Subject: Bench arbor press for motor repair shops

Hello,

We supply tools to shops that repair electric motors and pumps. They need a hand-worked arbor press that bolts to the bench, for pushing bearings, bushes and pins in and out. Many benches have no air or power supply. We expect to take 3,000 presses a year.

The heaviest fits take 16 kN. One fitter works the press and may lean on the lever for those, with 850 N at most. Nothing may yield. The ram must stay where it is left, so that both hands are free for the work.

The work varies. A pulley 250 mm in diameter and 100 mm thick must go centrally under the ram, with a way in both from the front and from one side, and so must a piece 150 mm tall. Shafts of 20, 25, 35 and 40 mm must hang through the support while the part on them is held close to the shaft. With the two larger shafts, the ram must follow 20 mm below the top of the support.

Shops also make centre marks and round dimples, and push blocks out of 18 mm square holes 30 mm deep. The press should come with what is needed for this. Light repeat jobs of up to 5 kN should stop at a set depth, within 0.5 mm from piece to piece.

The feet must stand within 450 x 240 mm of bench; the lever and its hub may overhang. A shelf runs 830 mm above the bench top, and the lever must clear it at every angle. The benches take M16 bolts, and we drill them to your pattern. Two people carry the press into place, so please keep it under 45 kg.

The shops are dry, but dusty and oily. Fitters should be able to take up wear in the ram's guide themselves, with hand tools.

Regards,
Purchasing

The designer's answer:

## What 16 kN asks of the press

I size the load path for 17.8 kN, two short tons, which leaves 11% above the heaviest fit. I assume that a quarter of the hand's work is lost to friction. The force passes through ram, work, anvil, base and column, and back through the pinion's journals. The column therefore bends as well as stretches.

## An open side for a 250 mm pulley

| Choice | At the brief's limits | Result |
|---|---|---|
| Two side posts | Fit along the 450 mm of bench, but block one of the pulley's two ways in | Out |
| C-frame | Pulley enters from front or side; the column bends | Chosen |
| Pinion of module 4, 9 teeth | 18 mm pitch radius; 16 kN takes 985 N at 390 mm reach | Out |
| Pinion of module 3, 9 teeth | 13.5 mm pitch radius; 738 N | Chosen |
| Lever for 600 N at 16 kN | 480 mm reach; its tip rises to 839 mm, into the shelf | Out |
| Lever with 390 mm reach | Tip rises to 749 mm | Chosen |
| Ram in a closed square hole | A 116 mm long square hole to broach in a casting | Out |
| Ram in an open channel with a bolted plate | Milled from the front; screws take up wear | Chosen |

The column stands 144 mm behind the ram's axis. The seat is 87 mm above the bench and the head's underside 285 mm. With a 23 mm anvil and the ram fully raised, 174 mm remain for work.

## Keeping the C-frame stiff

The frame is grey iron: a 12 mm web between a wide flange at the throat and a rim at the back. In the straight column, 17.8 kN acting about 200 mm from the section's centre gives about 25 MPa tension at the throat. The peak is where the flange meets the deck. An 18 mm cove in the middle, two long ribs and a cross rib under the flange spread the pull there. I estimate 110 MPa against the iron's 250 MPa strength, to be confirmed by a proof load.

## Nine teeth and a sliding lever

The hand force is 16 kN × 13.5 mm / 0.75 / 390 mm = 738 N. A nine-tooth pinion would be undercut at 20 degrees, so its profile is shifted by 0.7 module. The teeth are cut on the shaft itself. Their 35.8 mm tip circle passes through the 38 mm bore, so the shaft goes in from the lever's side.

At 17.8 kN the shaft carries 17.8 kN × 13.5 mm / 0.75 = 320 N m. That is 126 MPa of torsion in the 23.5 mm neck, with bending on top. With a flank radius of 3.8 mm at the lowest point where one tooth carries alone, the tooth contact sees about 0.418 × √(18.9 kN × 210 GPa / (31.75 mm × 3.8 mm)) = 2,400 MPa, far beyond soft steel, so both sets of teeth are induction-hardened. The hardness and depth this takes, and the bending at the teeth's roots, must be worked out before release.

The lever is a 20.6 mm rod that slides through the hub and is jammed by a knob. At 17.8 kN the hand gives 822 N, which makes about 350 MPa in the rod where it enters the hub, against a yield of 750 MPa. The rod can be slid out to either side. This offers two handle positions half a turn apart, which helps because there is no ratchet.

## Guiding the ram and leaving it up

The 20-degree teeth push the ram forward with 17.8 kN × tan 20° = 6.5 kN. The face plate's milled back carries this through four M10 bolts. Two screws in the plate start flush and are advanced as the guide wears. Two more press on the ram's side, across the teeth's thrust, and their friction holds it up.

## Four shafts, one anvil

The anvil turns about a pin 46 mm behind the ram, bringing slots of 22, 28, 38 or 44 mm over a 45 mm fork in the base. The 31.75 mm square ram passes through the two wider slots. Between those slots the sector's neck is only 14 mm wide. If the sector sits askew it can lose support on one side of the fork and hang on that neck. I therefore choose ductile iron for the anvil.

## Depth and punches

A collar clamped on the ram carries an upright M10 screw that lands on the head. At 30 N m its two clamp screws press with about 15 kN each. Friction at screws and opposite wall holds 2 × 2 × 15 kN × 0.13 = 7.8 kN.

Pointed, round and square punches share a 15 mm socket with a magnet. The socket is in the ram's upper end, so the lower end stays plain for ordinary pressing.

## Materials and processes for 3,000 a year

| Piece | Material | Process and what it asks |
|---|---|---|
| Frame, face plate | Grey iron | Sand-cast, milled, drilled, painted; draft, fillets, machining stock, masked slideways |
| Anvil | Ductile iron | Sand-cast with its slots, faced, drilled, oiled; draft and round slot ends |
| Ram | C45 | Bright square bar, bored, rack-cut, teeth hardened, blackened |
| Pinion shaft | 42CrMo4 | Turned, hobbed, cross-drilled, teeth hardened, journals ground, hub chromed; run-out beside the teeth |
| Lever | 42CrMo4 | Bright bar, faced, tapped, chromed |
| Lever caps, shaft collar | 11SMnPb30 | Turned; caps chromed, collar zinc-plated |
| Stop collar | 11SMnPb30 | Turned, opening milled, tapped, blackened; relieved corners |
| Punches | O1 tool steel | Turned, square one also milled, hardened, shank ground, blackened |
| Knob | Phenolic | Moulded over an M10 bolt; tapered towards the parting |

Screws, nuts, grooved pin, magnet, two ball oilers and label are bought.

## Building it from the shaft outwards

1. Press in the oilers and stick on the label.
2. Insert the pinion shaft from the lever's side; fit its collar and screw.
3. Bond the magnet into the ram. Lay the ram into the channel from the front and bolt on the plate.
4. Set and lock the guide screws.
5. Pass the lever through the hub; fit caps and knob.
6. Press the pin into the anvil and set it on the seat.
7. Fit the depth stop and add the punches.

## Check against the brief

| Target | Verdict |
|---|---|
| 16 kN, no yielding | To be tested by proof load at 17.8 kN, at each slot and on the widest sector, with the anvil held by its pegs |
| At most 850 N by hand | 738 N calculated at the rod's end, 850 N with the hand's middle at 339 mm; friction to be tested |
| Ram stays up | To be tested; screws are set at assembly |
| Pulley 250 x 100 mm | Met; about 17 mm left to the column |
| Work 150 mm tall | Met, 174 mm |
| Four shaft sizes | Met, slots of 22, 28, 38 and 44 mm |
| Ram 20 mm below the support's top | Not yet met with a part in place: the ram reaches 29 mm down the two wide slots, with the stop collar at the ram's end and its screw backed out; the ram's corners, 44 mm across, can't follow through a part's 35 or 40 mm bore, so a round drift must be added |
| Marks, dimples, square holes | Met in size; the square punch is 16 mm wide and 35 mm long |
| Depth within 0.5 mm at 5 kN | To be tested; slip is expected near 8 kN |
| Feet within 450 x 240 mm | Met, 391 x 210 mm |
| Shelf at 830 mm | Met, 749 mm |
| M16 bench bolts | Two 18 mm holes fit them; the drilling pattern is still to be drawn |
| Under 45 kg | About 40 kg estimated as drawn; the thicker throat and longer hub must be added in, and the press weighed |
| Wear taken up by hand | Met, with guide screws and lock nuts |
| Dust and oil | To be tested; oilers feed the journals, but rack and guide are unsealed |
| 3,000 a year | Processes chosen for it; foundry and machine capacity not yet worked out |

The trade-offs, and what stays open:

- An arm's 600 N gives only 13 kN, so the heaviest fits need body weight. Nothing limits the force if a heavy fitter exceeds the rating: 120 kg on the lever give up to 1,200 N × 390 mm / 13.5 mm = 35 kN without friction, and the cast frame could then break. Its throat must be thickened unless a sample, loaded until it breaks, holds well over that.
- At full reach the lever clears the bench only when it is at least 35 degrees from hanging plumb. It could crush a hand there, so the drilling pattern must put the feet's lever side flush with the bench's edge, and the hub must be lengthened until a fist on the lever swings past freely; for now the caps pass the feet by only 134 − 105 = 29 mm.
- Fitting a punch means taking off the stop collar and the shaft collar, drawing out the pinion and turning the ram end for end.
- The square punch bears on the ram only at its four corners, at 17.8 kN / 55 mm² = 324 MPa. Unhardened C45 can yield near that, so this punch must get a round shoulder like the other two.
- An askew anvil sector may bed in at the fork's edge at full load. Since nothing may yield, pegs in the seat must hold each slot, and the widest sector for marks and dimples, square over the fork; the anvil then has to be lifted to turn it.
- A shaft hanging more than 110 mm below the anvil's top needs a hole in the bench, which the drilling pattern must show.

The model below still has the short hub and an anvil without its pegs, the drilling pattern is not yet drawn, and the model's throat is not yet thickened, nor has a sample frame been loaded until it breaks. The square punch's shoulder, the round drift, and the teeth's hardening and root strength are also still to be worked out. All of this must be settled before the press is released.

design.py (build123d, millimetres) builds the pieces and their assembly, and ends with product, the parts list, where each made piece names the folder of its shop programs. Its other words: bodies: what moves as one, the first standing still; joins: how the copies of a body hold; joints: a tree, each at 0 in the pose drawn; after: joints that move first; holds_by: the pair that keeps a setting, or hand, or load; lifts_off: kept on by its weight, or free to be pulled out; stops: copies that meet at the end of a range; couples: gears, screws, belts and cables; order: each copy with the way it comes from, and how far; show: about six seconds of the product at work; comes_out: pulls right out; beside: lies by the product; yearly: how many are made in a year; spec: the ratings, loads, sizes and flows of such a product.

FILE: design.py
"""Bench arbor press, 2 ton: a sliding lever and a pinion drive a rack ram in a cast C-frame."""

from functools import cache
from math import acos, cos, degrees, pi, radians, tan

from build123d import *

INCH, RATING, EFFICIENCY, CHAMFER = 25.4, 17800, 0.75, 1
UP = (Align.CENTER, Align.CENTER, Align.MIN)
DOWN = (Align.CENTER, Align.CENTER, Align.MAX)

# Ram, rack and pinion; the ram's axis is x = y = 0
RAM, RAM_L, RAM_EDGE, SOCKET_D = 1.25 * INCH, 339, 1, 15
SOCKET_L, MAGNET_D, MAGNET_L, MAGNET_HOLE_D = 34, 12, 4, 12.3
MODULE, PRESSURE = 3, 20
RACK_START, GAPS, MESH_AT = 57, 26, 6.75  # the rack's first gap, and how many it has
TEETH, SHIFT, BACKLASH, TIP_D = 9, 0.7, 0.2, 35.8  # for a leverage of 29:1
PITCH, PITCH_R, TOOTH_DEPTH, ROOT_FILLET = pi * MODULE, MODULE * TEETH / 2, 2.25 * MODULE, 0.3 * MODULE
ROOT_R, BASE_R = PITCH_R + (SHIFT - 1.25) * MODULE, PITCH_R * cos(radians(PRESSURE))
FLANK_R = ROOT_R + MODULE / 3  # where the involute begins
FEED = radians(PITCH_R)  # of the ram, for each degree of the pinion
AXIS_X, AXIS_Z = RAM / 2 + PITCH_R + (SHIFT - 1) * MODULE, 343

# Castings
DRAFT, FILLET, EDGE = 1, 3, 2.5
STOCK, SMALL_STOCK = 3.5, 2  # for machining

# Base
FRONT, BACK, DECK = -54, 337, 77
FORK_W, BASE_W, WAIST_X = 210, 174, (90, 134)
FRONT_R, WAIST_R, BACK_R = 27, 40, 25
RELIEF, FRONT_FOOT, BACK_FOOT = 16, (18, 41), (255, 266)
SEAT_Z, SEAT_W = 87, 168
GAP_W, MOUTH_W, MOUTH_L = 45, 48, 11
MOUNT_X, MOUNT_Y, MOUNT_D = 246, 52, 18  # clearance for M16 bench bolts
WALL, DECK_T, SEAT_END, PIN_WALL, MOUNT_BOSS_L = 10, 11, 110, 14, 46
CROSS_RIB_X, CROSS_RIB_T = 145, 14  # under the flange, whose pull it spreads over four walls

# Column
COLUMN_X, THROAT_R, FLANGE_T, FLANGE_W, FLARE_X, FLARE_R = 144, 90, 10, 162, (90, 134), 15
SPINE_X, SPINE_R, KNEE_Z, KNEE_R, HEEL_X = 302, 135, 152, 80, 334
RIM_W, RIM_T, WEB_T = 26, 14, 12
GRIP_AT, GRIP_L, GRIP_W, BEAD_R = (160, 327), 108, 42, 9
COVE_R, COVE_W = 18, 150  # the root of the throat, widest in the middle where the stress is highest

# Head
HEAD_W, HEAD_H, HEAD_BACK, HEAD_R, NAPE_X = 82, 116, 42, 51, 66
TOP, CHIN = AXIS_Z + HEAD_H / 2, AXIS_Z - HEAD_H / 2
BOSS_D, BOSS_Y = 82, -70
BORE_D, FAR_BOSS_D, FAR_BOSS_Y, FAR_BORE_D, STEP_Y = 38, 54, 58, 23, 22
SLIDE_PLAY, TAKE_UP = 0.05, 0.4  # at the face plate and the two walls that guide the ram, and at the side screws' wall
HEAD_FRONT, CHANNEL_BACK = -RAM / 2 - SLIDE_PLAY, RAM / 2 + SLIDE_PLAY
CHANNEL_Y = (HEAD_FRONT, RAM / 2 + TAKE_UP)
SIDE_GUIDE_PITCH, SPOT_D, SPOT_Y = 58, 18, 40
OILER_D, OILER_L, OILER_RIM_D, OILER_RIM_H, OILER_SPOT_D, OIL_WAY_D = 6, 6, 7.5, 1, 9, 3
OILER_BODY_D, OILER_BORE_D = OILER_D + 0.03, 4.4  # a thin shell, sold oversize for a reamed H7 seat
OILERS = [(AXIS_X, y, AXIS_Z + d / 2 - OILER_RIM_H) for y, d in ((-59, BOSS_D), (51, FAR_BOSS_D))]

# Face plate; its milled back is the slideway that takes the teeth's thrust, and its screws stand flush with that until there is wear to take up
PLATE_T, PLATE_H, LAND_R, PAD_D = 24, 115, 14, 31
RECESS_W, RECESS_H, RECESS_DEPTH, RECESS_DRAFT = 66, 88, 7, 8
BOLT_D, BOLT_PITCH, GUIDE_D, GUIDE_PITCH = 10, (60, 94), 8, 40
BOLT_L, BOLT_HOLE_D, BOLT_DEPTH, GUIDE_L = 40, 11, 20, 35

# Pinion shaft; places along it are measured from the hub's end
HUB_D, HUB_Y, HUB_CHAMFER, LEVER_Y, LEVER_HOLE_D = 48, -169, 2, -148, 21
RUN_PLAY, END_FLOAT = 0.05, 0.1
UNDERCUT = 1  # a half-round groove at ground shoulders
FACE_W, STEP_GAP, NECK_D, NECK_L, NECK_FILLET = 39, 1, 23.5, 27, 2.5
RING_D, RING_L, RING_SCREW_D, RING_SCREW_L, FLAT_DEPTH, FLAT_W = 41, 18, 8, 10, 1.5, INCH / 2
JOURNAL_D, FAR_JOURNAL_D = BORE_D - RUN_PLAY, FAR_BORE_D - RUN_PLAY
HUB_L, RING_AT = BOSS_Y - HUB_Y - END_FLOAT / 2, FAR_BOSS_Y - HUB_Y + END_FLOAT / 2  # hub and collar bear on the bosses' faces
LEVER_AT, STEP_AT = LEVER_Y - HUB_Y, STEP_Y - HUB_Y - STEP_GAP
TEETH_AT, NECK_AT, SHAFT_L = STEP_AT - FACE_W, STEP_AT - FACE_W - NECK_L, FAR_BOSS_Y - HUB_Y + RING_L + CHAMFER
FLAT_AT, FLAT_R = RING_AT + RING_L / 2, FAR_BORE_D / 2 - FLAT_DEPTH

# Lever
LEVER_D, LEVER_L, LEVER_TILT, LEVER_RAISED = 13 / 16 * INCH, 430, 8, 11
CAP_D, CAP_L = 28, 32
CAP_BORE_D, CAP_BORE_L, CAP_SINK_D, CAP_SINK_L, CAP_HOLE_D = 21, 16, 15, 8.5, 9
CAP_SCREW_D, CAP_SCREW_L, CAP_SCREW_HEAD_D, CAP_KEY, LEVER_TAP_L = 8, 20, 13, 6, 16  # they catch a lever that drops through the hub

# Knob, moulded over a bolt; its head's rows are height, size across the lobes and size across the flutes
KNOB_L, KNOB_EDGE, CROWN_D, CROWN_H, KNOB_GAP, KNOB_TURN = 32, 2, 42, 1.5, 6, 5
KNOB_NECK_D, KNOB_NECK_L = (32, 34), 17
KNOB_HEAD = [(KNOB_NECK_L, 54, 44), (KNOB_L, 55, 48)]
LOBES, LOBE_R, FLUTE_R = 6, 5, 17
STUD_D, STUD_L = 10, 35
STUD_SUNK = STUD_L - KNOB_GAP - LEVER_AT + LEVER_D / 2

# Anvil
ANVIL_X, ANVIL_D, ANVIL_T, ANVIL_EDGE, ANVIL_DRAFT = 46, 138, 23, 2, 1.5
SLOT_AT, SLOTS = 39, (22, 28, 38, 44)
PIN_D, PIN_L, PIN_HOLE_D = 10, 30, 10.2  # ISO 8741, its grooved half in the anvil
PIN_SUNK, PIN_CREST_D = PIN_L / 2, 10.04  # three crests, 10.3 as sold, are crushed into a drilled hole; drawn as one slight cone

# Depth stop
STOP_D, STOP_T, STOP_Z, CLAMP_D, CLAMP_PITCH = 85, 19, 504, 10, 18
STOP_SCREW_D, STOP_SCREW_L, STOP_SCREW_Y, STOP_SCREW_OUT = 10, 50, -30, 10
OPENING, CORNER_D, CLAMP_L = (32, 31.85), 9, 25  # close across the ram's sides, so that the stop screw can't cock the collar

# Punches and label
SHANK_D, SHANK_L, PUNCH_D, PUNCH_L = SOCKET_D - RUN_PLAY, 33, 23, 31
POINT_L, POINT_D, SQUARE, SQUARE_L, SQUARE_TURN = 17, 1, 16, 35, 40
PUNCHES_AT = [(193, -187, 0), (249, -180, 0), (300, -171, 0)]
LABEL_W, LABEL_H, LABEL_Z, LABEL_T = 120, 116, 93, 0.2

# Metric coarse threads: pitch, tap drill, across flats, height of bolt head and nut, set screw key
THREAD, TAP_DRILL = {8: 1.25, 10: 1.5}, {8: 6.8, 10: 8.5}
HEXAGON, BOLT_HEAD, NUT_H, KEY = {8: 13, 10: 16}, {10: 6.4}, {8: 6.8, 10: 8.4}, {8: 4, 10: 5}

# With the lever upright, the pinion meshes MESH_AT pitches above the rack's first gap
RAM_Z = AXIS_Z + FEED * LEVER_TILT - MESH_AT * PITCH - RACK_START


def corners(inside):
    """The sharp inside or outside edges of the half being built, other than those on the parting."""
    normals = {}
    for face in faces():
        for edge in face.edges():
            normals.setdefault(edge, []).append(face.normal_at(edge @ 0.5))
    turn = {e: n[0].cross(n[-1]).dot(e % 0.5) for e, n in normals.items() if (e @ 0.5).Y < -0.1}
    return ShapeList(e for e in turn if (-turn[e] if inside else turn[e]) > 0.3)


def drafted(width):
    """Extrudes a side view from the parting to one side, with draft."""
    extrude(amount=width / 2)
    draft(faces().filter_by(Axis.Y, reverse=True), Plane.XZ, DRAFT)


def tapped_hole(d, depth):
    """A blind thread, drilled three pitches deeper than it is tapped."""
    CounterBoreHole(TAP_DRILL[d] / 2, d / 2, depth, depth + 3 * THREAD[d])


def base_plan():
    with BuildSketch() as plan:
        with BuildLine():
            lean = FORK_W / 2 * tan(radians(DRAFT))
            FilletPolyline((FRONT, 0), (FRONT + lean, FORK_W / 2), (WAIST_X[0], FORK_W / 2), (WAIST_X[1], BASE_W / 2),
                           (BACK - lean, BASE_W / 2), (BACK, 0), radius=[FRONT_R, WAIST_R, WAIST_R, BACK_R])
            mirror(about=Plane.XZ)
        make_face()
    return plan.sketch


def half_base():
    """The deck on its feet, with the raised seat of the anvil."""
    with BuildPart() as seat:
        with BuildSketch(Plane.XZ), Locations((0, SEAT_Z + STOCK + 1)):
            Rectangle(2 * COLUMN_X, DECK / 2, align=(Align.CENTER, Align.MAX))
        drafted(FORK_W)
        with BuildSketch() as outline:
            SlotCenterToCenter(2 * ANVIL_X, SEAT_W)
            Rectangle(COLUMN_X, SEAT_W, align=(Align.MAX, Align.CENTER))
            split(bisect_by=Plane.YZ.offset(SEAT_END), keep=Keep.BOTTOM)
            fillet(outline.vertices().group_by(Axis.X)[-1], WALL)
        extrude(amount=TOP, mode=Mode.INTERSECT)
    with BuildPart() as base:
        with BuildSketch(Plane.XZ) as side:
            sole, nose, tail = -STOCK - 1, 2 * FRONT, BACK + BACK_R
            Polygon((nose, sole), (FRONT_FOOT[0], sole), (FRONT_FOOT[1], RELIEF), (BACK_FOOT[0], RELIEF),
                    (BACK_FOOT[1], sole), (tail, sole), (tail, DECK), (nose, DECK))
            fillet(side.vertices().group_by(Axis.Y)[1], 2 * FILLET)
        drafted(FORK_W + 2 * WALL)
        add(seat)
        fillet(corners(inside=True), FILLET + 1)
        extrude(base_plan(), TOP, both=True, mode=Mode.INTERSECT)
        fillet(corners(inside=False).filter_by_position(Axis.Z, DECK - WALL, SEAT_Z), EDGE)
    return base.part


def half_column():
    """The head, the flange that runs from it round the throat, and the rim and web behind them."""
    with BuildPart() as rim:
        with BuildSketch(Plane.XZ):
            with BuildLine():
                FilletPolyline((0, TOP), (SPINE_X, TOP), (SPINE_X, KNEE_Z), (HEEL_X, DECK - WALL), radius=[SPINE_R, KNEE_R])
                offset(amount=RIM_T, side=Side.RIGHT, kind=Kind.INTERSECTION)
            make_face()
        drafted(RIM_W)
        fillet(rim.edges().sort_by_distance((SPINE_X - RIM_T, -RIM_W / 2, KNEE_Z))[0], EDGE)
    with BuildPart() as column:
        with BuildSketch(Plane.XZ) as side:
            with BuildLine():
                FilletPolyline((0, CHIN), (COLUMN_X, CHIN), (COLUMN_X, DECK - WALL), radius=THROAT_R)
                offset(amount=FLANGE_T, side=Side.LEFT, kind=Kind.INTERSECTION)
            make_face()
            Polygon((HEAD_FRONT - STOCK, CHIN), (NAPE_X, CHIN), (NAPE_X, AXIS_Z), (HEAD_BACK, AXIS_Z), (HEAD_BACK, TOP), (HEAD_FRONT - STOCK, TOP))
            with Locations((AXIS_X, AXIS_Z)):
                Circle(HEAD_R)
            fillet([v for v in side.vertices() if HEAD_BACK - 1 < v.X < NAPE_X + 1 and CHIN + 1 < v.Y < TOP - 1], 2 * EDGE)
        drafted(BASE_W)
        with BuildSketch():
            with BuildLine():
                FilletPolyline((FRONT, -HEAD_W / 2), (FLARE_X[0], -HEAD_W / 2), (FLARE_X[1], -FLANGE_W / 2), (BACK, -FLANGE_W / 2), radius=FLARE_R)
                Polyline((BACK, -FLANGE_W / 2), (BACK, 0), (FRONT, 0), (FRONT, -HEAD_W / 2))
            make_face()
        extrude(amount=TOP + WALL, mode=Mode.INTERSECT)
        add(rim)
        fillet(corners(inside=True), FILLET + 1)
        fillet(corners(inside=False).filter_by_position(Axis.Z, DECK, TOP), EDGE)
        with BuildSketch(Plane.XZ):
            with BuildLine():
                lap = FLANGE_T / 2
                FilletPolyline((0, CHIN + lap), (COLUMN_X + lap, CHIN + lap), (COLUMN_X + lap, DECK - lap), (HEEL_X - 2 * lap, DECK - lap),
                               (SPINE_X - lap, KNEE_Z), (SPINE_X - lap, TOP - lap), (0, TOP - lap), radius=[0, THROAT_R, 0, 0, 0, SPINE_R, 0], close=True)
            make_face()
        extrude(amount=WEB_T / 2)
    return column.part


def half_cove():
    """The wide fillet between the deck and the front of the flange."""
    with BuildPart() as cove:
        for y, r in ((0, COVE_R), (COVE_W / 2, FILLET / 2)):
            sunk = 0.1 + y * tan(radians(DRAFT))
            with BuildSketch(Plane.XZ.offset(y)), Locations((COLUMN_X + sunk - r, DECK - sunk + r)):
                Rectangle(r + FILLET, r + FILLET, align=(Align.MIN, Align.MAX))
                Circle(r, mode=Mode.SUBTRACT)
        loft()
    return cove.part


@cache
def frame_casting():
    """The frame's outside as cast, parted on y = 0, with stock on the faces that are milled."""
    with BuildPart() as frame:
        add([half_base(), half_column()])
        fillet(corners(inside=True), FILLET)
        with BuildSketch(Plane.XZ, mode=Mode.PRIVATE) as grip, Locations(GRIP_AT):
            SlotOverall(GRIP_L + 2 * BEAD_R, GRIP_W + 2 * BEAD_R)
        extrude(grip.sketch, WEB_T, mode=Mode.SUBTRACT)
        path = grip.sketch.wire()
        with BuildSketch(Plane(path @ 0, z_dir=path % 0)):
            Circle(BEAD_R)
        sweep(path=path)
        split(bisect_by=Plane.XZ)
        fillet(corners(inside=True), FILLET)
        add(half_cove())
        mirror(about=Plane.XZ)
        for d, y, way in ((BOSS_D, BOSS_Y, -1), (FAR_BOSS_D, FAR_BOSS_Y, 1)):
            with Locations(Plane((AXIS_X, way * HEAD_W / 2, AXIS_Z), z_dir=(0, way, 0))):
                Cone(d / 2 + 0.5, d / 2 - 0.5, abs(y) + STOCK - HEAD_W / 2, align=UP)
            fillet(frame.edges(Select.LAST).sort_by(Axis((0, 0, 0), (0, way, 0)))[0], FILLET)
    return frame.part


@cache
def frame_core():
    """What the base's sand core keeps free: the gap of the fork, and pockets under the deck."""
    with BuildSketch(Plane.XY.offset(-2 * STOCK)) as pockets:  # the fork's inner walls run on as ribs to the bench bolts' bosses
        offset(base_plan(), -WALL, kind=Kind.INTERSECTION)
        with Locations((FRONT, 0)):
            Rectangle(2 * (ANVIL_X + PIN_WALL - FRONT), GAP_W + 2 * WALL, mode=Mode.SUBTRACT)
        with GridLocations(0, GAP_W + WALL, 1, 2):
            Rectangle(2 * MOUNT_X, WALL, mode=Mode.SUBTRACT)
        with Locations((MOUNT_X + WALL / 2, 0)), GridLocations(0, BASE_W, 1, 2):
            Rectangle(MOUNT_BOSS_L, BASE_W - GAP_W, mode=Mode.SUBTRACT)
        with Locations((CROSS_RIB_X, 0)):
            Rectangle(CROSS_RIB_T, FORK_W, mode=Mode.SUBTRACT)
        fillet([v for v in pockets.vertices() if FRONT + FRONT_R < v.X < BACK - BACK_R and abs(v.Y) < BASE_W / 4], 2 * FILLET)
    with BuildPart() as core:
        for outline in pockets.sketch.faces():
            with BuildPart() as pocket:
                extrude(outline, DECK - DECK_T + 2 * STOCK)
                draft(pocket.faces().filter_by(Axis.Z, reverse=True), Plane.XY.offset(RELIEF), DRAFT)
        split(bisect_by=Plane.XZ)
        fillet(corners(inside=False).filter_by_position(Axis.Z, 0, DECK), FILLET + 1)
        mirror(about=Plane.XZ)
        with BuildSketch(Plane.XY.offset(-2 * STOCK)), Locations((FRONT, 0)):
            SlotCenterPoint((MOUTH_L, 0), (ANVIL_X - SLOT_AT - FRONT, 0), GAP_W)
            Rectangle(2 * MOUTH_L, MOUTH_W)
        extrude(amount=SEAT_Z + 4 * STOCK)
    return core.part


def make_frame():
    with BuildPart() as frame:
        add(frame_casting())
        add(frame_core(), mode=Mode.SUBTRACT)
        # Milled faces: feet, anvil seat, the head's front and both bosses
        split(bisect_by=Plane.XY)
        with Locations((0, 0, SEAT_Z)):
            Box(2 * SEAT_END + WALL, FORK_W, WALL, align=UP, mode=Mode.SUBTRACT)
        with Locations((HEAD_FRONT, 0, AXIS_Z)):
            Box(WALL, FORK_W, 2 * HEAD_H, align=(Align.MAX, Align.CENTER, Align.CENTER), mode=Mode.SUBTRACT)
        with Locations(Plane.XZ.offset(-BOSS_Y), Plane.XZ.offset(-FAR_BOSS_Y - WALL)), Locations((AXIS_X, AXIS_Z)):
            Cylinder(HEAD_R, WALL, align=UP, mode=Mode.SUBTRACT)
        # Ram channel and journals
        with Locations((CHANNEL_BACK, CHANNEL_Y[0], AXIS_Z)):
            Box(2 * RAM, CHANNEL_Y[1] - CHANNEL_Y[0], 2 * HEAD_H, align=(Align.MAX, Align.MIN, Align.CENTER), mode=Mode.SUBTRACT)
        with Locations(Plane.XZ.offset(-BOSS_Y)), Locations((AXIS_X, AXIS_Z)):
            CounterBoreHole(FAR_BORE_D / 2, BORE_D / 2, STEP_Y - BOSS_Y)
        # Plate bolts, side guide screws, oilers, anvil pin and bench bolts
        with Locations(Plane((HEAD_FRONT, 0, AXIS_Z), x_dir=(0, 1, 0), z_dir=(-1, 0, 0))), GridLocations(*BOLT_PITCH, 2, 2):
            tapped_hole(BOLT_D, BOLT_DEPTH)
        with Locations(Plane((0, HEAD_W / 2, AXIS_Z), x_dir=(1, 0, 0), z_dir=(0, 1, 0))), GridLocations(0, SIDE_GUIDE_PITCH, 1, 2):
            CounterBoreHole(GUIDE_D / 2, SPOT_D / 2, HEAD_W / 2 - SPOT_Y, HEAD_W / 2)
        with Locations(*OILERS):
            Cylinder(OILER_SPOT_D / 2, FILLET, align=UP, mode=Mode.SUBTRACT)
            Cylinder(OILER_D / 2, OILER_L + 1, align=DOWN, mode=Mode.SUBTRACT)
            Cylinder(OIL_WAY_D / 2, FAR_BOSS_D / 2, align=DOWN, mode=Mode.SUBTRACT)
        with Locations((ANVIL_X, 0, 0)):
            Hole(PIN_HOLE_D / 2, SEAT_Z)
        with Locations((MOUNT_X, MOUNT_Y, 0), (MOUNT_X, -MOUNT_Y, 0)):
            Hole(MOUNT_D / 2, SEAT_Z)
    return frame.part


@cache
def plate_casting():
    """The face plate as cast, back down, with stock on both faces."""
    with BuildPart() as plate:
        with BuildSketch(Plane.XY.offset(-SMALL_STOCK)):
            RectangleRounded(HEAD_W, PLATE_H, FILLET)
        extrude(amount=PLATE_T + 2 * SMALL_STOCK, taper=DRAFT)
        floor = Plane.XY.offset(PLATE_T - RECESS_DEPTH)
        with BuildPart(mode=Mode.SUBTRACT) as recess:
            with BuildSketch(floor) as outline:
                Rectangle(RECESS_W, RECESS_H)
                with GridLocations(*BOLT_PITCH, 2, 2):
                    Circle(LAND_R, mode=Mode.SUBTRACT)
                fillet(outline.vertices(), FILLET + 1)
                with GridLocations(0, GUIDE_PITCH, 1, 2):
                    Circle(PAD_D / 2, mode=Mode.SUBTRACT)
            extrude(amount=RECESS_DEPTH + 2 * SMALL_STOCK)
            draft(recess.faces().filter_by(Axis.Z, reverse=True), floor, -RECESS_DRAFT)
            fillet(recess.edges().group_by(Axis.Z)[0], EDGE)
    return plate.part


def make_face_plate():
    with BuildPart() as plate:
        add(plate_casting())
        Box(2 * HEAD_W, 2 * HEAD_H, PLATE_T, align=UP, mode=Mode.INTERSECT)
        with GridLocations(*BOLT_PITCH, 2, 2):
            Hole(BOLT_HOLE_D / 2)
        with GridLocations(0, GUIDE_PITCH, 1, 2):
            Hole(GUIDE_D / 2)
    return plate.part


def make_ram():
    with BuildPart() as ram:
        with BuildSketch():
            RectangleRounded(RAM, RAM, RAM_EDGE)
        extrude(amount=RAM_L)
        with BuildSketch(Plane.XZ) as gaps, Locations(*[(RAM / 2, RACK_START + k * PITCH) for k in range(GAPS)]):
            mouth = PITCH / 2 + 2 * MODULE * tan(radians(PRESSURE))
            Trapezoid(mouth, TOOTH_DEPTH, 90 - PRESSURE, rotation=90, align=(Align.CENTER, Align.MIN))
            fillet(gaps.vertices().group_by(Axis.X)[0], ROOT_FILLET)
        extrude(amount=RAM, both=True, mode=Mode.SUBTRACT)
        with Locations((0, 0, RAM_L)):
            CounterBoreHole(MAGNET_HOLE_D / 2, SOCKET_D / 2, SOCKET_L, SOCKET_L + MAGNET_L)
        chamfer(ram.faces().sort_by(Axis.Z)[-1].inner_wires().edges(), CHAMFER / 2)
    return ram.part


def tooth_angle(r):
    """Half the angle that a pinion tooth takes up at the radius r, in degrees."""
    involute = lambda a: tan(a) - a
    at_pitch = (pi / 2 + 2 * SHIFT * tan(radians(PRESSURE)) - BACKLASH / MODULE) / TEETH
    return degrees(at_pitch + involute(radians(PRESSURE)) - involute(acos(BASE_R / r)))

def make_pinion_shaft():
    with BuildPart() as shaft:
        with BuildSketch(Plane.XZ) as half:
            for d, end in ((HUB_D, HUB_L), (JOURNAL_D, TEETH_AT), (TIP_D, STEP_AT), (FAR_JOURNAL_D, SHAFT_L)):
                Rectangle(d / 2, end, align=Align.MIN)
            with Locations((NECK_D / 2, NECK_AT)):
                RectangleRounded(HUB_D, NECK_L, NECK_FILLET, align=Align.MIN, mode=Mode.SUBTRACT)
            edges_at = (HUB_D / 2, HUB_L), (JOURNAL_D / 2, NECK_AT), (TIP_D / 2, TEETH_AT), (TIP_D / 2, STEP_AT), (FAR_JOURNAL_D / 2, SHAFT_L)
            chamfer([half.vertices().sort_by_distance(at)[0] for at in edges_at], CHAMFER)
            chamfer(half.vertices().sort_by_distance((HUB_D / 2, 0))[0], HUB_CHAMFER)
            with Locations((JOURNAL_D / 2, HUB_L + UNDERCUT / 2), (FAR_JOURNAL_D / 2, STEP_AT + UNDERCUT / 2)):
                Circle(UNDERCUT / 2, mode=Mode.SUBTRACT)
        revolve(axis=Axis.Z)
        with BuildSketch(Plane.XY.offset(TEETH_AT - NECK_FILLET), mode=Mode.PRIVATE) as gap:
            with BuildLine():
                radii = [FLANK_R + (TIP_D / 2 + 0.2 - FLANK_R) * (k / 6) ** 2 for k in range(7)]
                flank = Spline([Vector(r, 0).rotate(Axis.Z, 180 / TEETH - tooth_angle(r)) for r in radii])
                FilletPolyline(flank @ 0, flank @ 0 * (ROOT_R / FLANK_R), (ROOT_R, 0), radius=ROOT_FILLET)
                Line(flank @ 1, (BORE_D, 0))
                mirror(about=Plane.XZ)
            make_face()
        with BuildSketch(Plane.XY.offset(TEETH_AT - NECK_FILLET)), PolarLocations(0, TEETH):
            add(gap.sketch_local)
        extrude(amount=FACE_W + NECK_FILLET, mode=Mode.SUBTRACT)
        with Locations(Plane.YZ), Locations((0, LEVER_AT)):
            Hole(LEVER_HOLE_D / 2)
        Cylinder(STUD_D / 2, LEVER_AT, align=UP, mode=Mode.SUBTRACT)
        with Locations((-FLAT_R, 0, FLAT_AT)):
            Box(FLAT_W, FAR_BORE_D, FLAT_W, align=(Align.MAX, Align.CENTER, Align.CENTER), mode=Mode.SUBTRACT)
    return shaft.part


def make_shaft_collar():
    with BuildPart() as collar:
        Cylinder(RING_D / 2, RING_L, align=UP)
        Hole(FAR_BORE_D / 2)
        chamfer(collar.edges().filter_by(GeomType.CIRCLE), CHAMFER / 2)
        with Locations(Plane.YZ), Locations((0, RING_L / 2)):
            Cylinder(RING_SCREW_D / 2, RING_D, align=DOWN, mode=Mode.SUBTRACT)
    return collar.part


def make_lever():
    with BuildPart() as lever:
        Cylinder(LEVER_D / 2, LEVER_L)
        chamfer(lever.edges().filter_by(GeomType.CIRCLE), CHAMFER)
        with Locations(*lever.faces().filter_by(Axis.Z)):
            tapped_hole(CAP_SCREW_D, LEVER_TAP_L)
    return lever.part


def make_lever_cap():
    with BuildPart() as cap:
        Cylinder(CAP_D / 2, CAP_L, align=UP)
        chamfer(cap.edges().filter_by(GeomType.CIRCLE), CHAMFER)
        Cylinder(CAP_BORE_D / 2, CAP_BORE_L, align=UP, mode=Mode.SUBTRACT)
        with Locations((0, 0, CAP_L)):
            CounterBoreHole(CAP_HOLE_D / 2, CAP_SINK_D / 2, CAP_SINK_L)
    return cap.part


def make_knob():
    with BuildPart() as knob:
        for z, d, waist in KNOB_HEAD:
            with BuildSketch(Plane.XY.offset(z)) as star:
                Circle(d / 2)
                with PolarLocations(waist / 2 + FLUTE_R, LOBES, 180 / LOBES):
                    Circle(FLUTE_R, mode=Mode.SUBTRACT)
                fillet([v for v in star.vertices() if abs(v.Y) > 1], LOBE_R)
        loft()
        Cone(KNOB_NECK_D[0] / 2, KNOB_NECK_D[1] / 2, KNOB_NECK_L, align=UP)
        fillet(knob.edges().group_by(Axis.Z)[-1], KNOB_EDGE)
        with BuildSketch(Plane.XZ):
            with BuildLine():
                crown = TangentArc((0, KNOB_L + CROWN_H), (CROWN_D / 2, KNOB_L), tangent=(1, 0))
                Polyline(crown @ 1, (0, KNOB_L), crown @ 0)
            make_face()
        revolve(axis=Axis.Z)
        with Locations((0, 0, STUD_SUNK)):
            add(make_bolt(STUD_D, STUD_L), mode=Mode.SUBTRACT)
    return knob.part


@cache
def anvil_casting():
    with BuildPart() as anvil:
        with BuildSketch(Plane.XY.offset(-SMALL_STOCK)) as outline:
            Circle(ANVIL_D / 2)
            for place, width in zip(PolarLocations(SLOT_AT + ANVIL_D / 2, len(SLOTS)), SLOTS):
                with Locations(place):
                    SlotCenterToCenter(ANVIL_D, width, mode=Mode.SUBTRACT)
            fillet([v for v in outline.vertices() if Vector(v).length > ANVIL_D / 2 - 1], ANVIL_EDGE)
        extrude(amount=ANVIL_T + 2 * SMALL_STOCK)
        draft(anvil.faces().filter_by(Axis.Z, reverse=True), Plane.XY.offset(ANVIL_T / 2), ANVIL_DRAFT)
    return anvil.part


def make_anvil():
    with BuildPart() as anvil:
        add(anvil_casting())
        with BuildPart(mode=Mode.INTERSECT) as faced:
            Cylinder(ANVIL_D / 2 + CHAMFER, ANVIL_T, align=UP)
            chamfer(faced.edges().sort_by(Axis.Z)[-1], ANVIL_EDGE + CHAMFER)
        Cylinder(PIN_D / 2, PIN_SUNK + 1, align=UP, mode=Mode.SUBTRACT)
    return anvil.part


def make_stop_collar():
    with BuildPart() as collar:
        Cylinder(STOP_D / 2, STOP_T, align=UP)
        chamfer(collar.edges().filter_by(GeomType.CIRCLE), CHAMFER)
        Box(*OPENING, STOP_T, align=UP, mode=Mode.SUBTRACT)
        with GridLocations(*OPENING, 2, 2):
            Hole(CORNER_D / 2)
        with Locations((0, STOP_SCREW_Y)):
            Hole(STOP_SCREW_D / 2)
        with Locations(Plane.YZ), Locations((CLAMP_PITCH / 2, STOP_T / 2), (-CLAMP_PITCH / 2, STOP_T / 2)):
            Cylinder(CLAMP_D / 2, STOP_D, align=DOWN, mode=Mode.SUBTRACT)
    return collar.part


def punch_shank():
    with BuildPart() as shank:
        with BuildSketch(Plane.XZ) as half:
            Rectangle(SHANK_D / 2, SHANK_L, align=Align.MIN)
            chamfer(half.vertices().sort_by_distance((SHANK_D, 0))[0], CHAMFER)
            with Locations((SHANK_D / 2, SHANK_L - UNDERCUT / 2)):
                SlotCenterPoint((UNDERCUT, 0), (0, 0), UNDERCUT, mode=Mode.SUBTRACT)
        revolve(axis=Axis.Z)
    return shank.part


def make_pointed_punch():
    with BuildPart() as punch:
        add(punch_shank())
        with Locations((0, 0, SHANK_L)):
            Cylinder(PUNCH_D / 2, PUNCH_L - POINT_L, align=UP)
        with Locations((0, 0, SHANK_L + PUNCH_L - POINT_L)):
            Cone(PUNCH_D / 2, POINT_D / 2, POINT_L, align=UP)
    return punch.part


def make_round_punch():
    with BuildPart() as punch:
        add(punch_shank())
        with Locations((0, 0, SHANK_L)):
            Cylinder(PUNCH_D / 2, PUNCH_L - PUNCH_D / 2, align=UP)
        with Locations((0, 0, SHANK_L + PUNCH_L - PUNCH_D / 2)):
            Sphere(PUNCH_D / 2, 0, 90, align=UP)
    return punch.part


def make_square_punch():
    with BuildPart() as punch:
        add(punch_shank())
        with Locations((0, 0, SHANK_L)):
            Box(SQUARE, SQUARE, SQUARE_L, align=UP)
    return punch.part


def make_label():
    """A blank self-adhesive label, lying on the throat flange."""
    with BuildPart() as label:
        with BuildSketch(Plane.XZ):
            with BuildLine():
                FilletPolyline((0, CHIN), (COLUMN_X, CHIN), (COLUMN_X, DECK), radius=THROAT_R)
                Polyline((COLUMN_X, DECK), (0, DECK), (0, CHIN))
            make_face()
        extrude(amount=LABEL_W / 2)
        draft(label.faces().filter_by(Axis.Y, reverse=True), Plane.XZ, -DRAFT)
        mirror(about=Plane.XZ)
        add(Pos(-LABEL_T, 0, 0) * label.part, mode=Mode.SUBTRACT)
        with Locations((COLUMN_X, 0, LABEL_Z)):
            Box(WALL, LABEL_W, LABEL_H, align=UP, mode=Mode.INTERSECT)
    return label.part


def make_oiler():
    # The ball is drawn shut, as one with the shell, and its spring is left out
    with BuildPart() as oiler:
        Cylinder(OILER_BODY_D / 2, OILER_L, align=DOWN)
        Cylinder(OILER_RIM_D / 2, OILER_RIM_H, align=UP)
        Cylinder(OILER_BORE_D / 2, OILER_L, align=DOWN, mode=Mode.SUBTRACT)
        Sphere(OIL_WAY_D / 2)
    return oiler.part


def make_anvil_pin():
    with BuildPart() as pin:
        Cone(PIN_CREST_D / 2, PIN_D / 2, PIN_SUNK, align=UP)
        Cylinder(PIN_D / 2, PIN_L - PIN_SUNK, align=DOWN)
    return pin.part


def make_bolt(d, length):
    with BuildPart() as bolt:
        with BuildSketch():
            RegularPolygon(HEXAGON[d] / 2, 6, major_radius=False)
        extrude(amount=BOLT_HEAD[d])
        Cone(HEXAGON[d] / 2 - 0.5 + BOLT_HEAD[d] / tan(radians(30)), HEXAGON[d] / 2 - 0.5, BOLT_HEAD[d], align=UP, mode=Mode.INTERSECT)
        Cylinder(d / 2, length, align=DOWN)
    return bolt.part


def make_nut(d):
    with BuildPart() as nut:
        with BuildSketch():
            RegularPolygon(HEXAGON[d] / 2, 6, major_radius=False)
            Circle(d / 2, mode=Mode.SUBTRACT)
        extrude(amount=NUT_H[d])
    return nut.part


def make_set_screw(d, length):
    with BuildPart() as screw:
        Cylinder(d / 2, length, align=DOWN)
        with BuildSketch():
            RegularPolygon(KEY[d] / 2, 6, major_radius=False)
        extrude(amount=-d / 2, mode=Mode.SUBTRACT)
    return screw.part


def make_cap_screw():
    with BuildPart() as screw:
        Cylinder(CAP_SCREW_HEAD_D / 2, CAP_SCREW_D, align=UP)
        Cylinder(CAP_SCREW_D / 2, CAP_SCREW_L, align=DOWN)
        with BuildSketch(Plane.XY.offset(CAP_SCREW_D)):
            RegularPolygon(CAP_KEY / 2, 6, major_radius=False)
        extrude(amount=-CAP_SCREW_D / 2, mode=Mode.SUBTRACT)
    return screw.part


if __name__ == "__main__":
    at_plate = Plane((HEAD_FRONT, 0, AXIS_Z), x_dir=(0, -1, 0), z_dir=(-1, 0, 0)).location
    at_side = Plane((0, 0, AXIS_Z), x_dir=(1, 0, 0), z_dir=(0, 1, 0)).location
    at_hub = Location((AXIS_X, HUB_Y, AXIS_Z), (-90, 0, 90 + LEVER_TILT))
    at_lever = at_hub * Location((-LEVER_RAISED, 0, LEVER_AT), (0, -90, 0))
    at_caps = [at_lever * Rot(flip, 0, 0) * Pos(0, 0, LEVER_L / 2 - CAP_BORE_L) for flip in (0, 180)]
    at_knob = at_hub * Location((0, 0, -KNOB_GAP), (180, 0, KNOB_TURN))
    at_stop = Pos(0, 0, STOP_Z)
    front_guides = [at_plate * place for place in GridLocations(0, GUIDE_PITCH, 1, 2)]
    side_guides = [at_side * place for place in GridLocations(0, SIDE_GUIDE_PITCH, 1, 2)]
    bolt, guide, guide_nut = make_bolt(BOLT_D, BOLT_L), make_set_screw(GUIDE_D, GUIDE_L), make_nut(GUIDE_D)
    cap, cap_screw, clamp, oiler = make_lever_cap(), make_cap_screw(), make_set_screw(CLAMP_D, CLAMP_L), make_oiler()

    assembly = Compound(children=[
        Location() * make_frame(),  # Frame-1
        Location() * make_label(),  # Label-1
        *[Location(place) * oiler for place in OILERS],  # Oiler
        at_plate * make_face_plate(),  # Face plate-1
        *[at_plate * place * Pos(0, 0, PLATE_T) * bolt for place in GridLocations(*BOLT_PITCH, 2, 2)],  # Plate bolt
        *[place * Pos(0, 0, GUIDE_L) * guide for place in front_guides],  # Guide screw
        *[place * Pos(0, 0, GUIDE_L + RAM / 2) * guide for place in side_guides],  # Guide screw
        *[place * Pos(0, 0, PLATE_T) * guide_nut for place in front_guides],  # Guide nut
        *[place * Pos(0, 0, SPOT_Y) * guide_nut for place in side_guides],  # Guide nut
        Location((0, 0, RAM_Z)) * make_ram(),  # Ram-1
        Location((0, 0, RAM_Z + RAM_L - SOCKET_L - MAGNET_L)) * Cylinder(MAGNET_D / 2, MAGNET_L, align=UP),  # Magnet-1
        at_hub * make_pinion_shaft(),  # Pinion shaft-1
        at_hub * Pos(0, 0, RING_AT) * make_shaft_collar(),  # Shaft collar-1
        at_hub * Location((-FLAT_R - RING_SCREW_L, 0, FLAT_AT), (0, -90, 0)) * make_set_screw(RING_SCREW_D, RING_SCREW_L),  # Shaft screw-1
        at_lever * make_lever(),  # Lever-1
        *[place * cap for place in at_caps],  # Lever cap
        *[place * Pos(0, 0, CAP_L - CAP_SINK_L) * cap_screw for place in at_caps],  # Cap screw
        at_knob * make_knob(),  # Knob-1
        at_knob * Pos(0, 0, STUD_SUNK) * make_bolt(STUD_D, STUD_L),  # Knob stud-1
        Location((ANVIL_X, 0, SEAT_Z)) * make_anvil(),  # Anvil-1
        Location((ANVIL_X, 0, SEAT_Z)) * make_anvil_pin(),  # Anvil pin-1
        at_stop * make_stop_collar(),  # Stop collar-1
        *[at_stop * Location((-RAM / 2 - CLAMP_L, y, STOP_T / 2), (0, -90, 0)) * clamp for y in (-CLAMP_PITCH / 2, CLAMP_PITCH / 2)],  # Collar screw
        at_stop * Pos(0, STOP_SCREW_Y, STOP_SCREW_L - STOP_SCREW_OUT) * make_set_screw(STOP_SCREW_D, STOP_SCREW_L),  # Stop screw-1
        at_stop * Pos(0, STOP_SCREW_Y, STOP_T) * make_nut(STOP_SCREW_D),  # Stop nut-1
        Location(PUNCHES_AT[0]) * make_pointed_punch(),  # Pointed punch-1
        Location(PUNCHES_AT[1]) * make_round_punch(),  # Round punch-1
        Location(PUNCHES_AT[2], (0, 0, SQUARE_TURN)) * make_square_punch(),  # Square punch-1
    ])

# The ram rises by LIFT, until a tooth meets the rack's plain end. It sinks by DROP to the depth stop as that is set,
# and by PLUNGE with the stop collar raised to the ram's end and its screw backed out
LIFT = FEED * ((MESH_AT + 1) * 360 / TEETH - LEVER_TILT - degrees(acos((2 * AXIS_X - RAM) / TIP_D)) - tooth_angle(TIP_D / 2))
DROP = STOP_Z - STOP_SCREW_OUT - TOP + (-STOP_SCREW_Y - STOP_SCREW_D / 2) * tan(radians(DRAFT))
RAISE = RAM_Z + RAM_L - STOP_Z - STOP_T
PLUNGE = STOP_Z + RAISE - TOP
STOP_TURN = 360 / THREAD[STOP_SCREW_D]  # degrees for each millimetre
SPARE = STOP_SCREW_L - STOP_SCREW_OUT - STOP_T - NUT_H[STOP_SCREW_D]  # thread above the stop nut
STOP_CLEAR = {"depth": RAISE, "fine depth": STOP_SCREW_OUT * STOP_TURN}
REACH = LEVER_L / 2 - CAP_BORE_L - HUB_D / 2
LEVER_WAY = Vector(0, 0, 1).rotate(Axis.Y, LEVER_TILT)
PUNCHES = ["Pointed punch-1", "Round punch-1", "Square punch-1"]
PAINT, BLACK = "#474845 paint", "blackened steel"

product = {
    "name": "Arbor press, 2 ton",
    "yearly": 3000,
    "pieces": {
        # The grey iron is EN-GJL-250
        "Frame": {"folder": "frame", "material": "cast iron", "finish": PAINT},
        "Face plate": {"folder": "face_plate", "material": "cast iron", "finish": PAINT},
        # The 42CrMo4 of shaft and lever is bought quenched and tempered, with a yield of 750 MPa; the teeth of rack and pinion are induction-hardened
        "Ram": {"folder": "ram", "material": "steel C45", "finish": BLACK},
        "Pinion shaft": {"folder": "pinion_shaft", "material": "alloy steel 42CrMo4", "finish": "chrome"},
        "Shaft collar": {"folder": "shaft_collar", "material": "free-cutting steel 11SMnPb30", "finish": "zinc steel"},
        "Lever": {"folder": "lever", "material": "alloy steel 42CrMo4", "finish": "chrome"},
        "Lever cap": {"folder": "lever_cap", "material": "free-cutting steel 11SMnPb30", "finish": "chrome"},
        "Knob": {"folder": "knob", "material": "bakelite", "finish": "#d9403a plastic"},
        # The anvil's iron is EN-GJS-500-7, since a sector that is set askew over the fork's gap hangs on its neck
        "Anvil": {"folder": "anvil", "material": "ductile iron", "finish": "cast iron"},
        "Stop collar": {"folder": "stop_collar", "material": "free-cutting steel 11SMnPb30", "finish": BLACK},
        "Pointed punch": {"folder": "pointed_punch", "material": "tool steel O1", "finish": BLACK},
        "Round punch": {"folder": "round_punch", "material": "tool steel O1", "finish": BLACK},
        "Square punch": {"folder": "square_punch", "material": "tool steel O1", "finish": BLACK},
        "Knob stud": {"bought": f"ISO4017 M{STUD_D}x{STUD_L}"},
        "Plate bolt": {"bought": f"ISO4017 M{BOLT_D}x{BOLT_L}", "finish": BLACK},
        "Guide screw": {"bought": f"ISO4026 M{GUIDE_D}x{GUIDE_L}", "finish": BLACK},
        "Guide nut": {"bought": f"ISO4032 M{GUIDE_D}", "finish": BLACK},
        "Shaft screw": {"bought": f"ISO4026 M{RING_SCREW_D}x{RING_SCREW_L}", "finish": BLACK},
        "Cap screw": {"bought": f"ISO4762 M{CAP_SCREW_D}x{CAP_SCREW_L}"},  # class 12.9
        "Collar screw": {"bought": f"ISO4026 M{CLAMP_D}x{CLAMP_L}", "finish": BLACK},
        "Stop screw": {"bought": f"ISO4026 M{STOP_SCREW_D}x{STOP_SCREW_L}", "finish": BLACK},
        "Stop nut": {"bought": f"ISO4032 M{STOP_SCREW_D}", "finish": "zinc steel"},
        "Anvil pin": {"bought": f"grooved pin ISO 8741 {PIN_D}x{PIN_L}", "material": "steel C45", "finish": "steel", "grams": 18},
        "Magnet": {"bought": f"MAGNET {MAGNET_D}x{MAGNET_L}"},
        "Oiler": {"bought": f"press-in ball oiler {OILER_D} mm", "material": "brass", "finish": "brass", "grams": 1.5},
        "Label": {"bought": "self-adhesive vinyl warning label", "material": "PVC", "finish": "white plastic", "grams": 3},
    },
    "bodies": {
        "frame": ["Frame-1"],
        "pinion": ["Pinion shaft-1", "Shaft collar-1", "Shaft screw-1"],
        "lever": ["Lever-1", "Lever cap-1", "Lever cap-2", "Cap screw-1", "Cap screw-2"],
        "knob": ["Knob-1", "Knob stud-1"],
        "ram": ["Ram-1", "Magnet-1"],
        "depth stop": ["Stop collar-1", "Collar screw-1", "Collar screw-2"],
        "stop screw": ["Stop screw-1"],
        "stop nut": ["Stop nut-1"],
        "anvil": ["Anvil-1", "Anvil pin-1"],
    },
    "joins": [
        ["Oiler-1", "Frame-1", "press"], ["Oiler-2", "Frame-1", "press"], ["Label-1", "Frame-1", "glue"],
        ["Magnet-1", "Ram-1", "glue"], ["Anvil pin-1", "Anvil-1", "press"], ["Knob-1", "Knob stud-1", "overmould"],
    ],
    "joints": [
        # The ram travels 200; with the depth stop taken off it goes on to the rack's other plain end, 230 in all
        # The two side screws, which see none of the teeth's thrust, drag on the ram and so hold it, the pinion and the lever; one is named
        {"name": "pinion", "type": "hinge", "on": "frame", "moves": "pinion", "at": [AXIS_X, 0, AXIS_Z], "axis": [0, -1, 0],
         "range": [-LIFT / FEED, PLUNGE / FEED], "after": STOP_CLEAR, "holds_by": ["Guide screw-3", "Ram-1"]},
        {"name": "ram", "type": "slide", "on": "frame", "moves": "ram", "at": [0, 0, AXIS_Z], "axis": [0, 0, -1],
         "range": [-LIFT, PLUNGE], "after": STOP_CLEAR, "holds_by": ["Guide screw-3", "Ram-1"]},
        {"name": "knob", "type": "screw", "on": "pinion", "moves": "knob", "at": [AXIS_X, HUB_Y, AXIS_Z], "axis": [0, -1, 0],
         "pitch": THREAD[STUD_D], "range": [0, 360 * (STUD_L - STUD_SUNK - KNOB_GAP + 1) / THREAD[STUD_D]], "comes_out": True},
        # The lever slides with the knob loose; slid right out, it clears the bench only while it is 35 degrees or more from hanging plumb
        {"name": "reach", "type": "turn-slide", "on": "pinion", "moves": "lever", "at": [AXIS_X, LEVER_Y, AXIS_Z], "axis": LEVER_WAY,
         "range": [-REACH - LEVER_RAISED, REACH - LEVER_RAISED], "after": {"knob": 180, "pinion": 90}, "holds_by": ["Knob stud-1", "Lever-1"]},
        # Both collar screws are slackened to slide the stop; at 30 N m they hold about 8 kN, and above that it slips; one is named
        {"name": "depth", "type": "slide", "on": "ram", "moves": "depth stop", "at": [0, 0, STOP_Z], "axis": [0, 0, 1],
         "range": [-DROP, RAISE], "comes_out": True, "holds_by": ["Collar screw-1", "Ram-1"]},
        # The stop screw is of use from flush with its nut to flush with the collar; nothing stops it there, and it screws right out
        {"name": "fine depth", "type": "screw", "on": "depth stop", "moves": "stop screw", "at": [0, STOP_SCREW_Y, STOP_Z], "axis": [0, 0, 1],
         "pitch": THREAD[STOP_SCREW_D], "range": [-SPARE * STOP_TURN, STOP_SCREW_OUT * STOP_TURN],
         "after": {"lock": SPARE * STOP_TURN}, "holds_by": ["Stop nut-1", "Stop collar-1"]},
        {"name": "lock", "type": "screw", "on": "stop screw", "moves": "stop nut", "at": [0, STOP_SCREW_Y, STOP_Z], "axis": [0, 0, 1],
         "pitch": THREAD[STOP_SCREW_D], "range": [0, (SPARE + NUT_H[STOP_SCREW_D] + 1) * STOP_TURN], "comes_out": True},
        {"name": "anvil", "type": "hinge", "on": "frame", "moves": "anvil", "at": [ANVIL_X, 0, SEAT_Z], "axis": [0, 0, 1], "lifts_off": True},
    ],

    "couples": [{"follows": "ram", "drive": "pinion", "ratio": FEED, "between": ["Ram-1", "Pinion shaft-1"]}],
    "stops": [
        {"joint": "pinion", "at": PLUNGE / FEED, "between": ["Stop collar-1", "Frame-1"]},
        {"joint": "pinion", "at": -LIFT / FEED, "between": ["Pinion shaft-1", "Ram-1"]},
        {"joint": "reach.slide", "at": -REACH - LEVER_RAISED, "between": ["Lever cap-1", "Pinion shaft-1"]},
        {"joint": "reach.slide", "at": REACH - LEVER_RAISED, "between": ["Lever cap-2", "Pinion shaft-1"]},
        {"joint": "depth", "at": -DROP, "between": ["Stop screw-1", "Frame-1"]},
    ],
    "order": [
        {"put": ["Frame-1"]},
        {"put": ["Oiler-1", "Oiler-2"], "from": [0, 0, 1], "travel": 30},
        {"put": ["Label-1"], "from": [-1, 0, 0], "travel": 210},
        {"put": ["Pinion shaft-1"], "from": [0, -1, 0], "travel": 160},
        {"put": ["Shaft collar-1"], "from": [0, 1, 0], "travel": 30},
        {"put": ["Shaft screw-1"], "from": LEVER_WAY, "travel": 20},  # this and the cap screws go in with thread-locking compound
        {"group": "ram", "steps": [{"put": ["Ram-1"]}, {"put": ["Magnet-1"], "from": [0, 0, 1], "travel": 45}]},
        {"put": ["@ram"], "from": [-1, 0, 0], "travel": 50},
        {"put": ["Face plate-1"], "from": [-1, 0, 0], "travel": 30},
        {"put": [f"Plate bolt-{k}" for k in range(1, 5)], "from": [-1, 0, 0], "travel": 45},
        {"put": ["Guide screw-1", "Guide screw-2"], "from": [-1, 0, 0], "travel": 30},
        {"put": ["Guide screw-3", "Guide screw-4"], "from": [0, 1, 0], "travel": 30},
        {"put": ["Guide nut-1", "Guide nut-2"], "from": [-1, 0, 0], "travel": 20},
        {"put": ["Guide nut-3", "Guide nut-4"], "from": [0, 1, 0], "travel": 20},
        {"put": ["Lever-1"], "from": LEVER_WAY, "travel": 250},
        {"put": ["Lever cap-1"], "from": LEVER_WAY, "travel": 25},
        {"put": ["Cap screw-1"], "from": LEVER_WAY, "travel": 35},
        {"put": ["Lever cap-2"], "from": -LEVER_WAY, "travel": 25},
        {"put": ["Cap screw-2"], "from": -LEVER_WAY, "travel": 35},
        # The knob is not pushed onto its stud but moulded round it
        {"group": "knob", "steps": [{"put": ["Knob stud-1"]}, {"put": ["Knob-1"], "from": [0, -1, 0], "travel": 30}]},
        {"put": ["@knob"], "from": [0, -1, 0], "travel": 20},
        {"group": "anvil", "steps": [{"put": ["Anvil-1"]}, {"put": ["Anvil pin-1"], "from": [0, 0, -1], "travel": 20}]},
        {"put": ["@anvil"], "path": [[0, 0, 30], [-180, 0, 0]]},
        {"put": ["Stop collar-1"], "from": [0, 0, 1], "travel": 70},
        {"put": ["Collar screw-1", "Collar screw-2"], "from": [-1, 0, 0], "travel": 30},
        {"put": ["Stop screw-1"], "from": [0, 0, 1], "travel": 80},
        {"put": ["Stop nut-1"], "from": [0, 0, 1], "travel": 50},
        {"put": PUNCHES, "from": [0, 0, 1], "travel": 20},
    ],
    "show": [
        {"move": {"anvil": 90}, "seconds": 1},
        {"move": {"pinion": DROP / FEED}, "seconds": 2},
        {"move": {"pinion": -120}, "seconds": 2},
        {"move": {"pinion": 0, "anvil": 0}, "seconds": 1},
    ],
    # The press stands by itself, but for pressing it is bolted to the bench through its two holes
    # For a punch, the shaft collar is loosened, the pinion drawn out and the ram turned end for end; the magnet keeps the shank in its socket
    "beside": PUNCHES,
    "spec": {
        # With the lever slid to full reach the rating takes 620 N before friction and about 800 N with it, so the user leans on the lever
        "work": [{"drive": "pinion", "by": "arm", "out": "ram", "travel": 200, "newtons": RATING}],
        "loads": [{"joint": "pinion", "newton_metres": RATING * PITCH_R / EFFICIENCY / 1000},
                  {"on": "Anvil-1", "newtons": RATING, "way": [0, 0, -1], "at": [0, 0, SEAT_Z + ANVIL_T]},
                  {"on": "Ram-1", "newtons": RATING, "way": [0, 0, 1], "at": [0, 0, RAM_Z]}],
        "size": [406, None, None],
        "grams": 35000,
    },
}
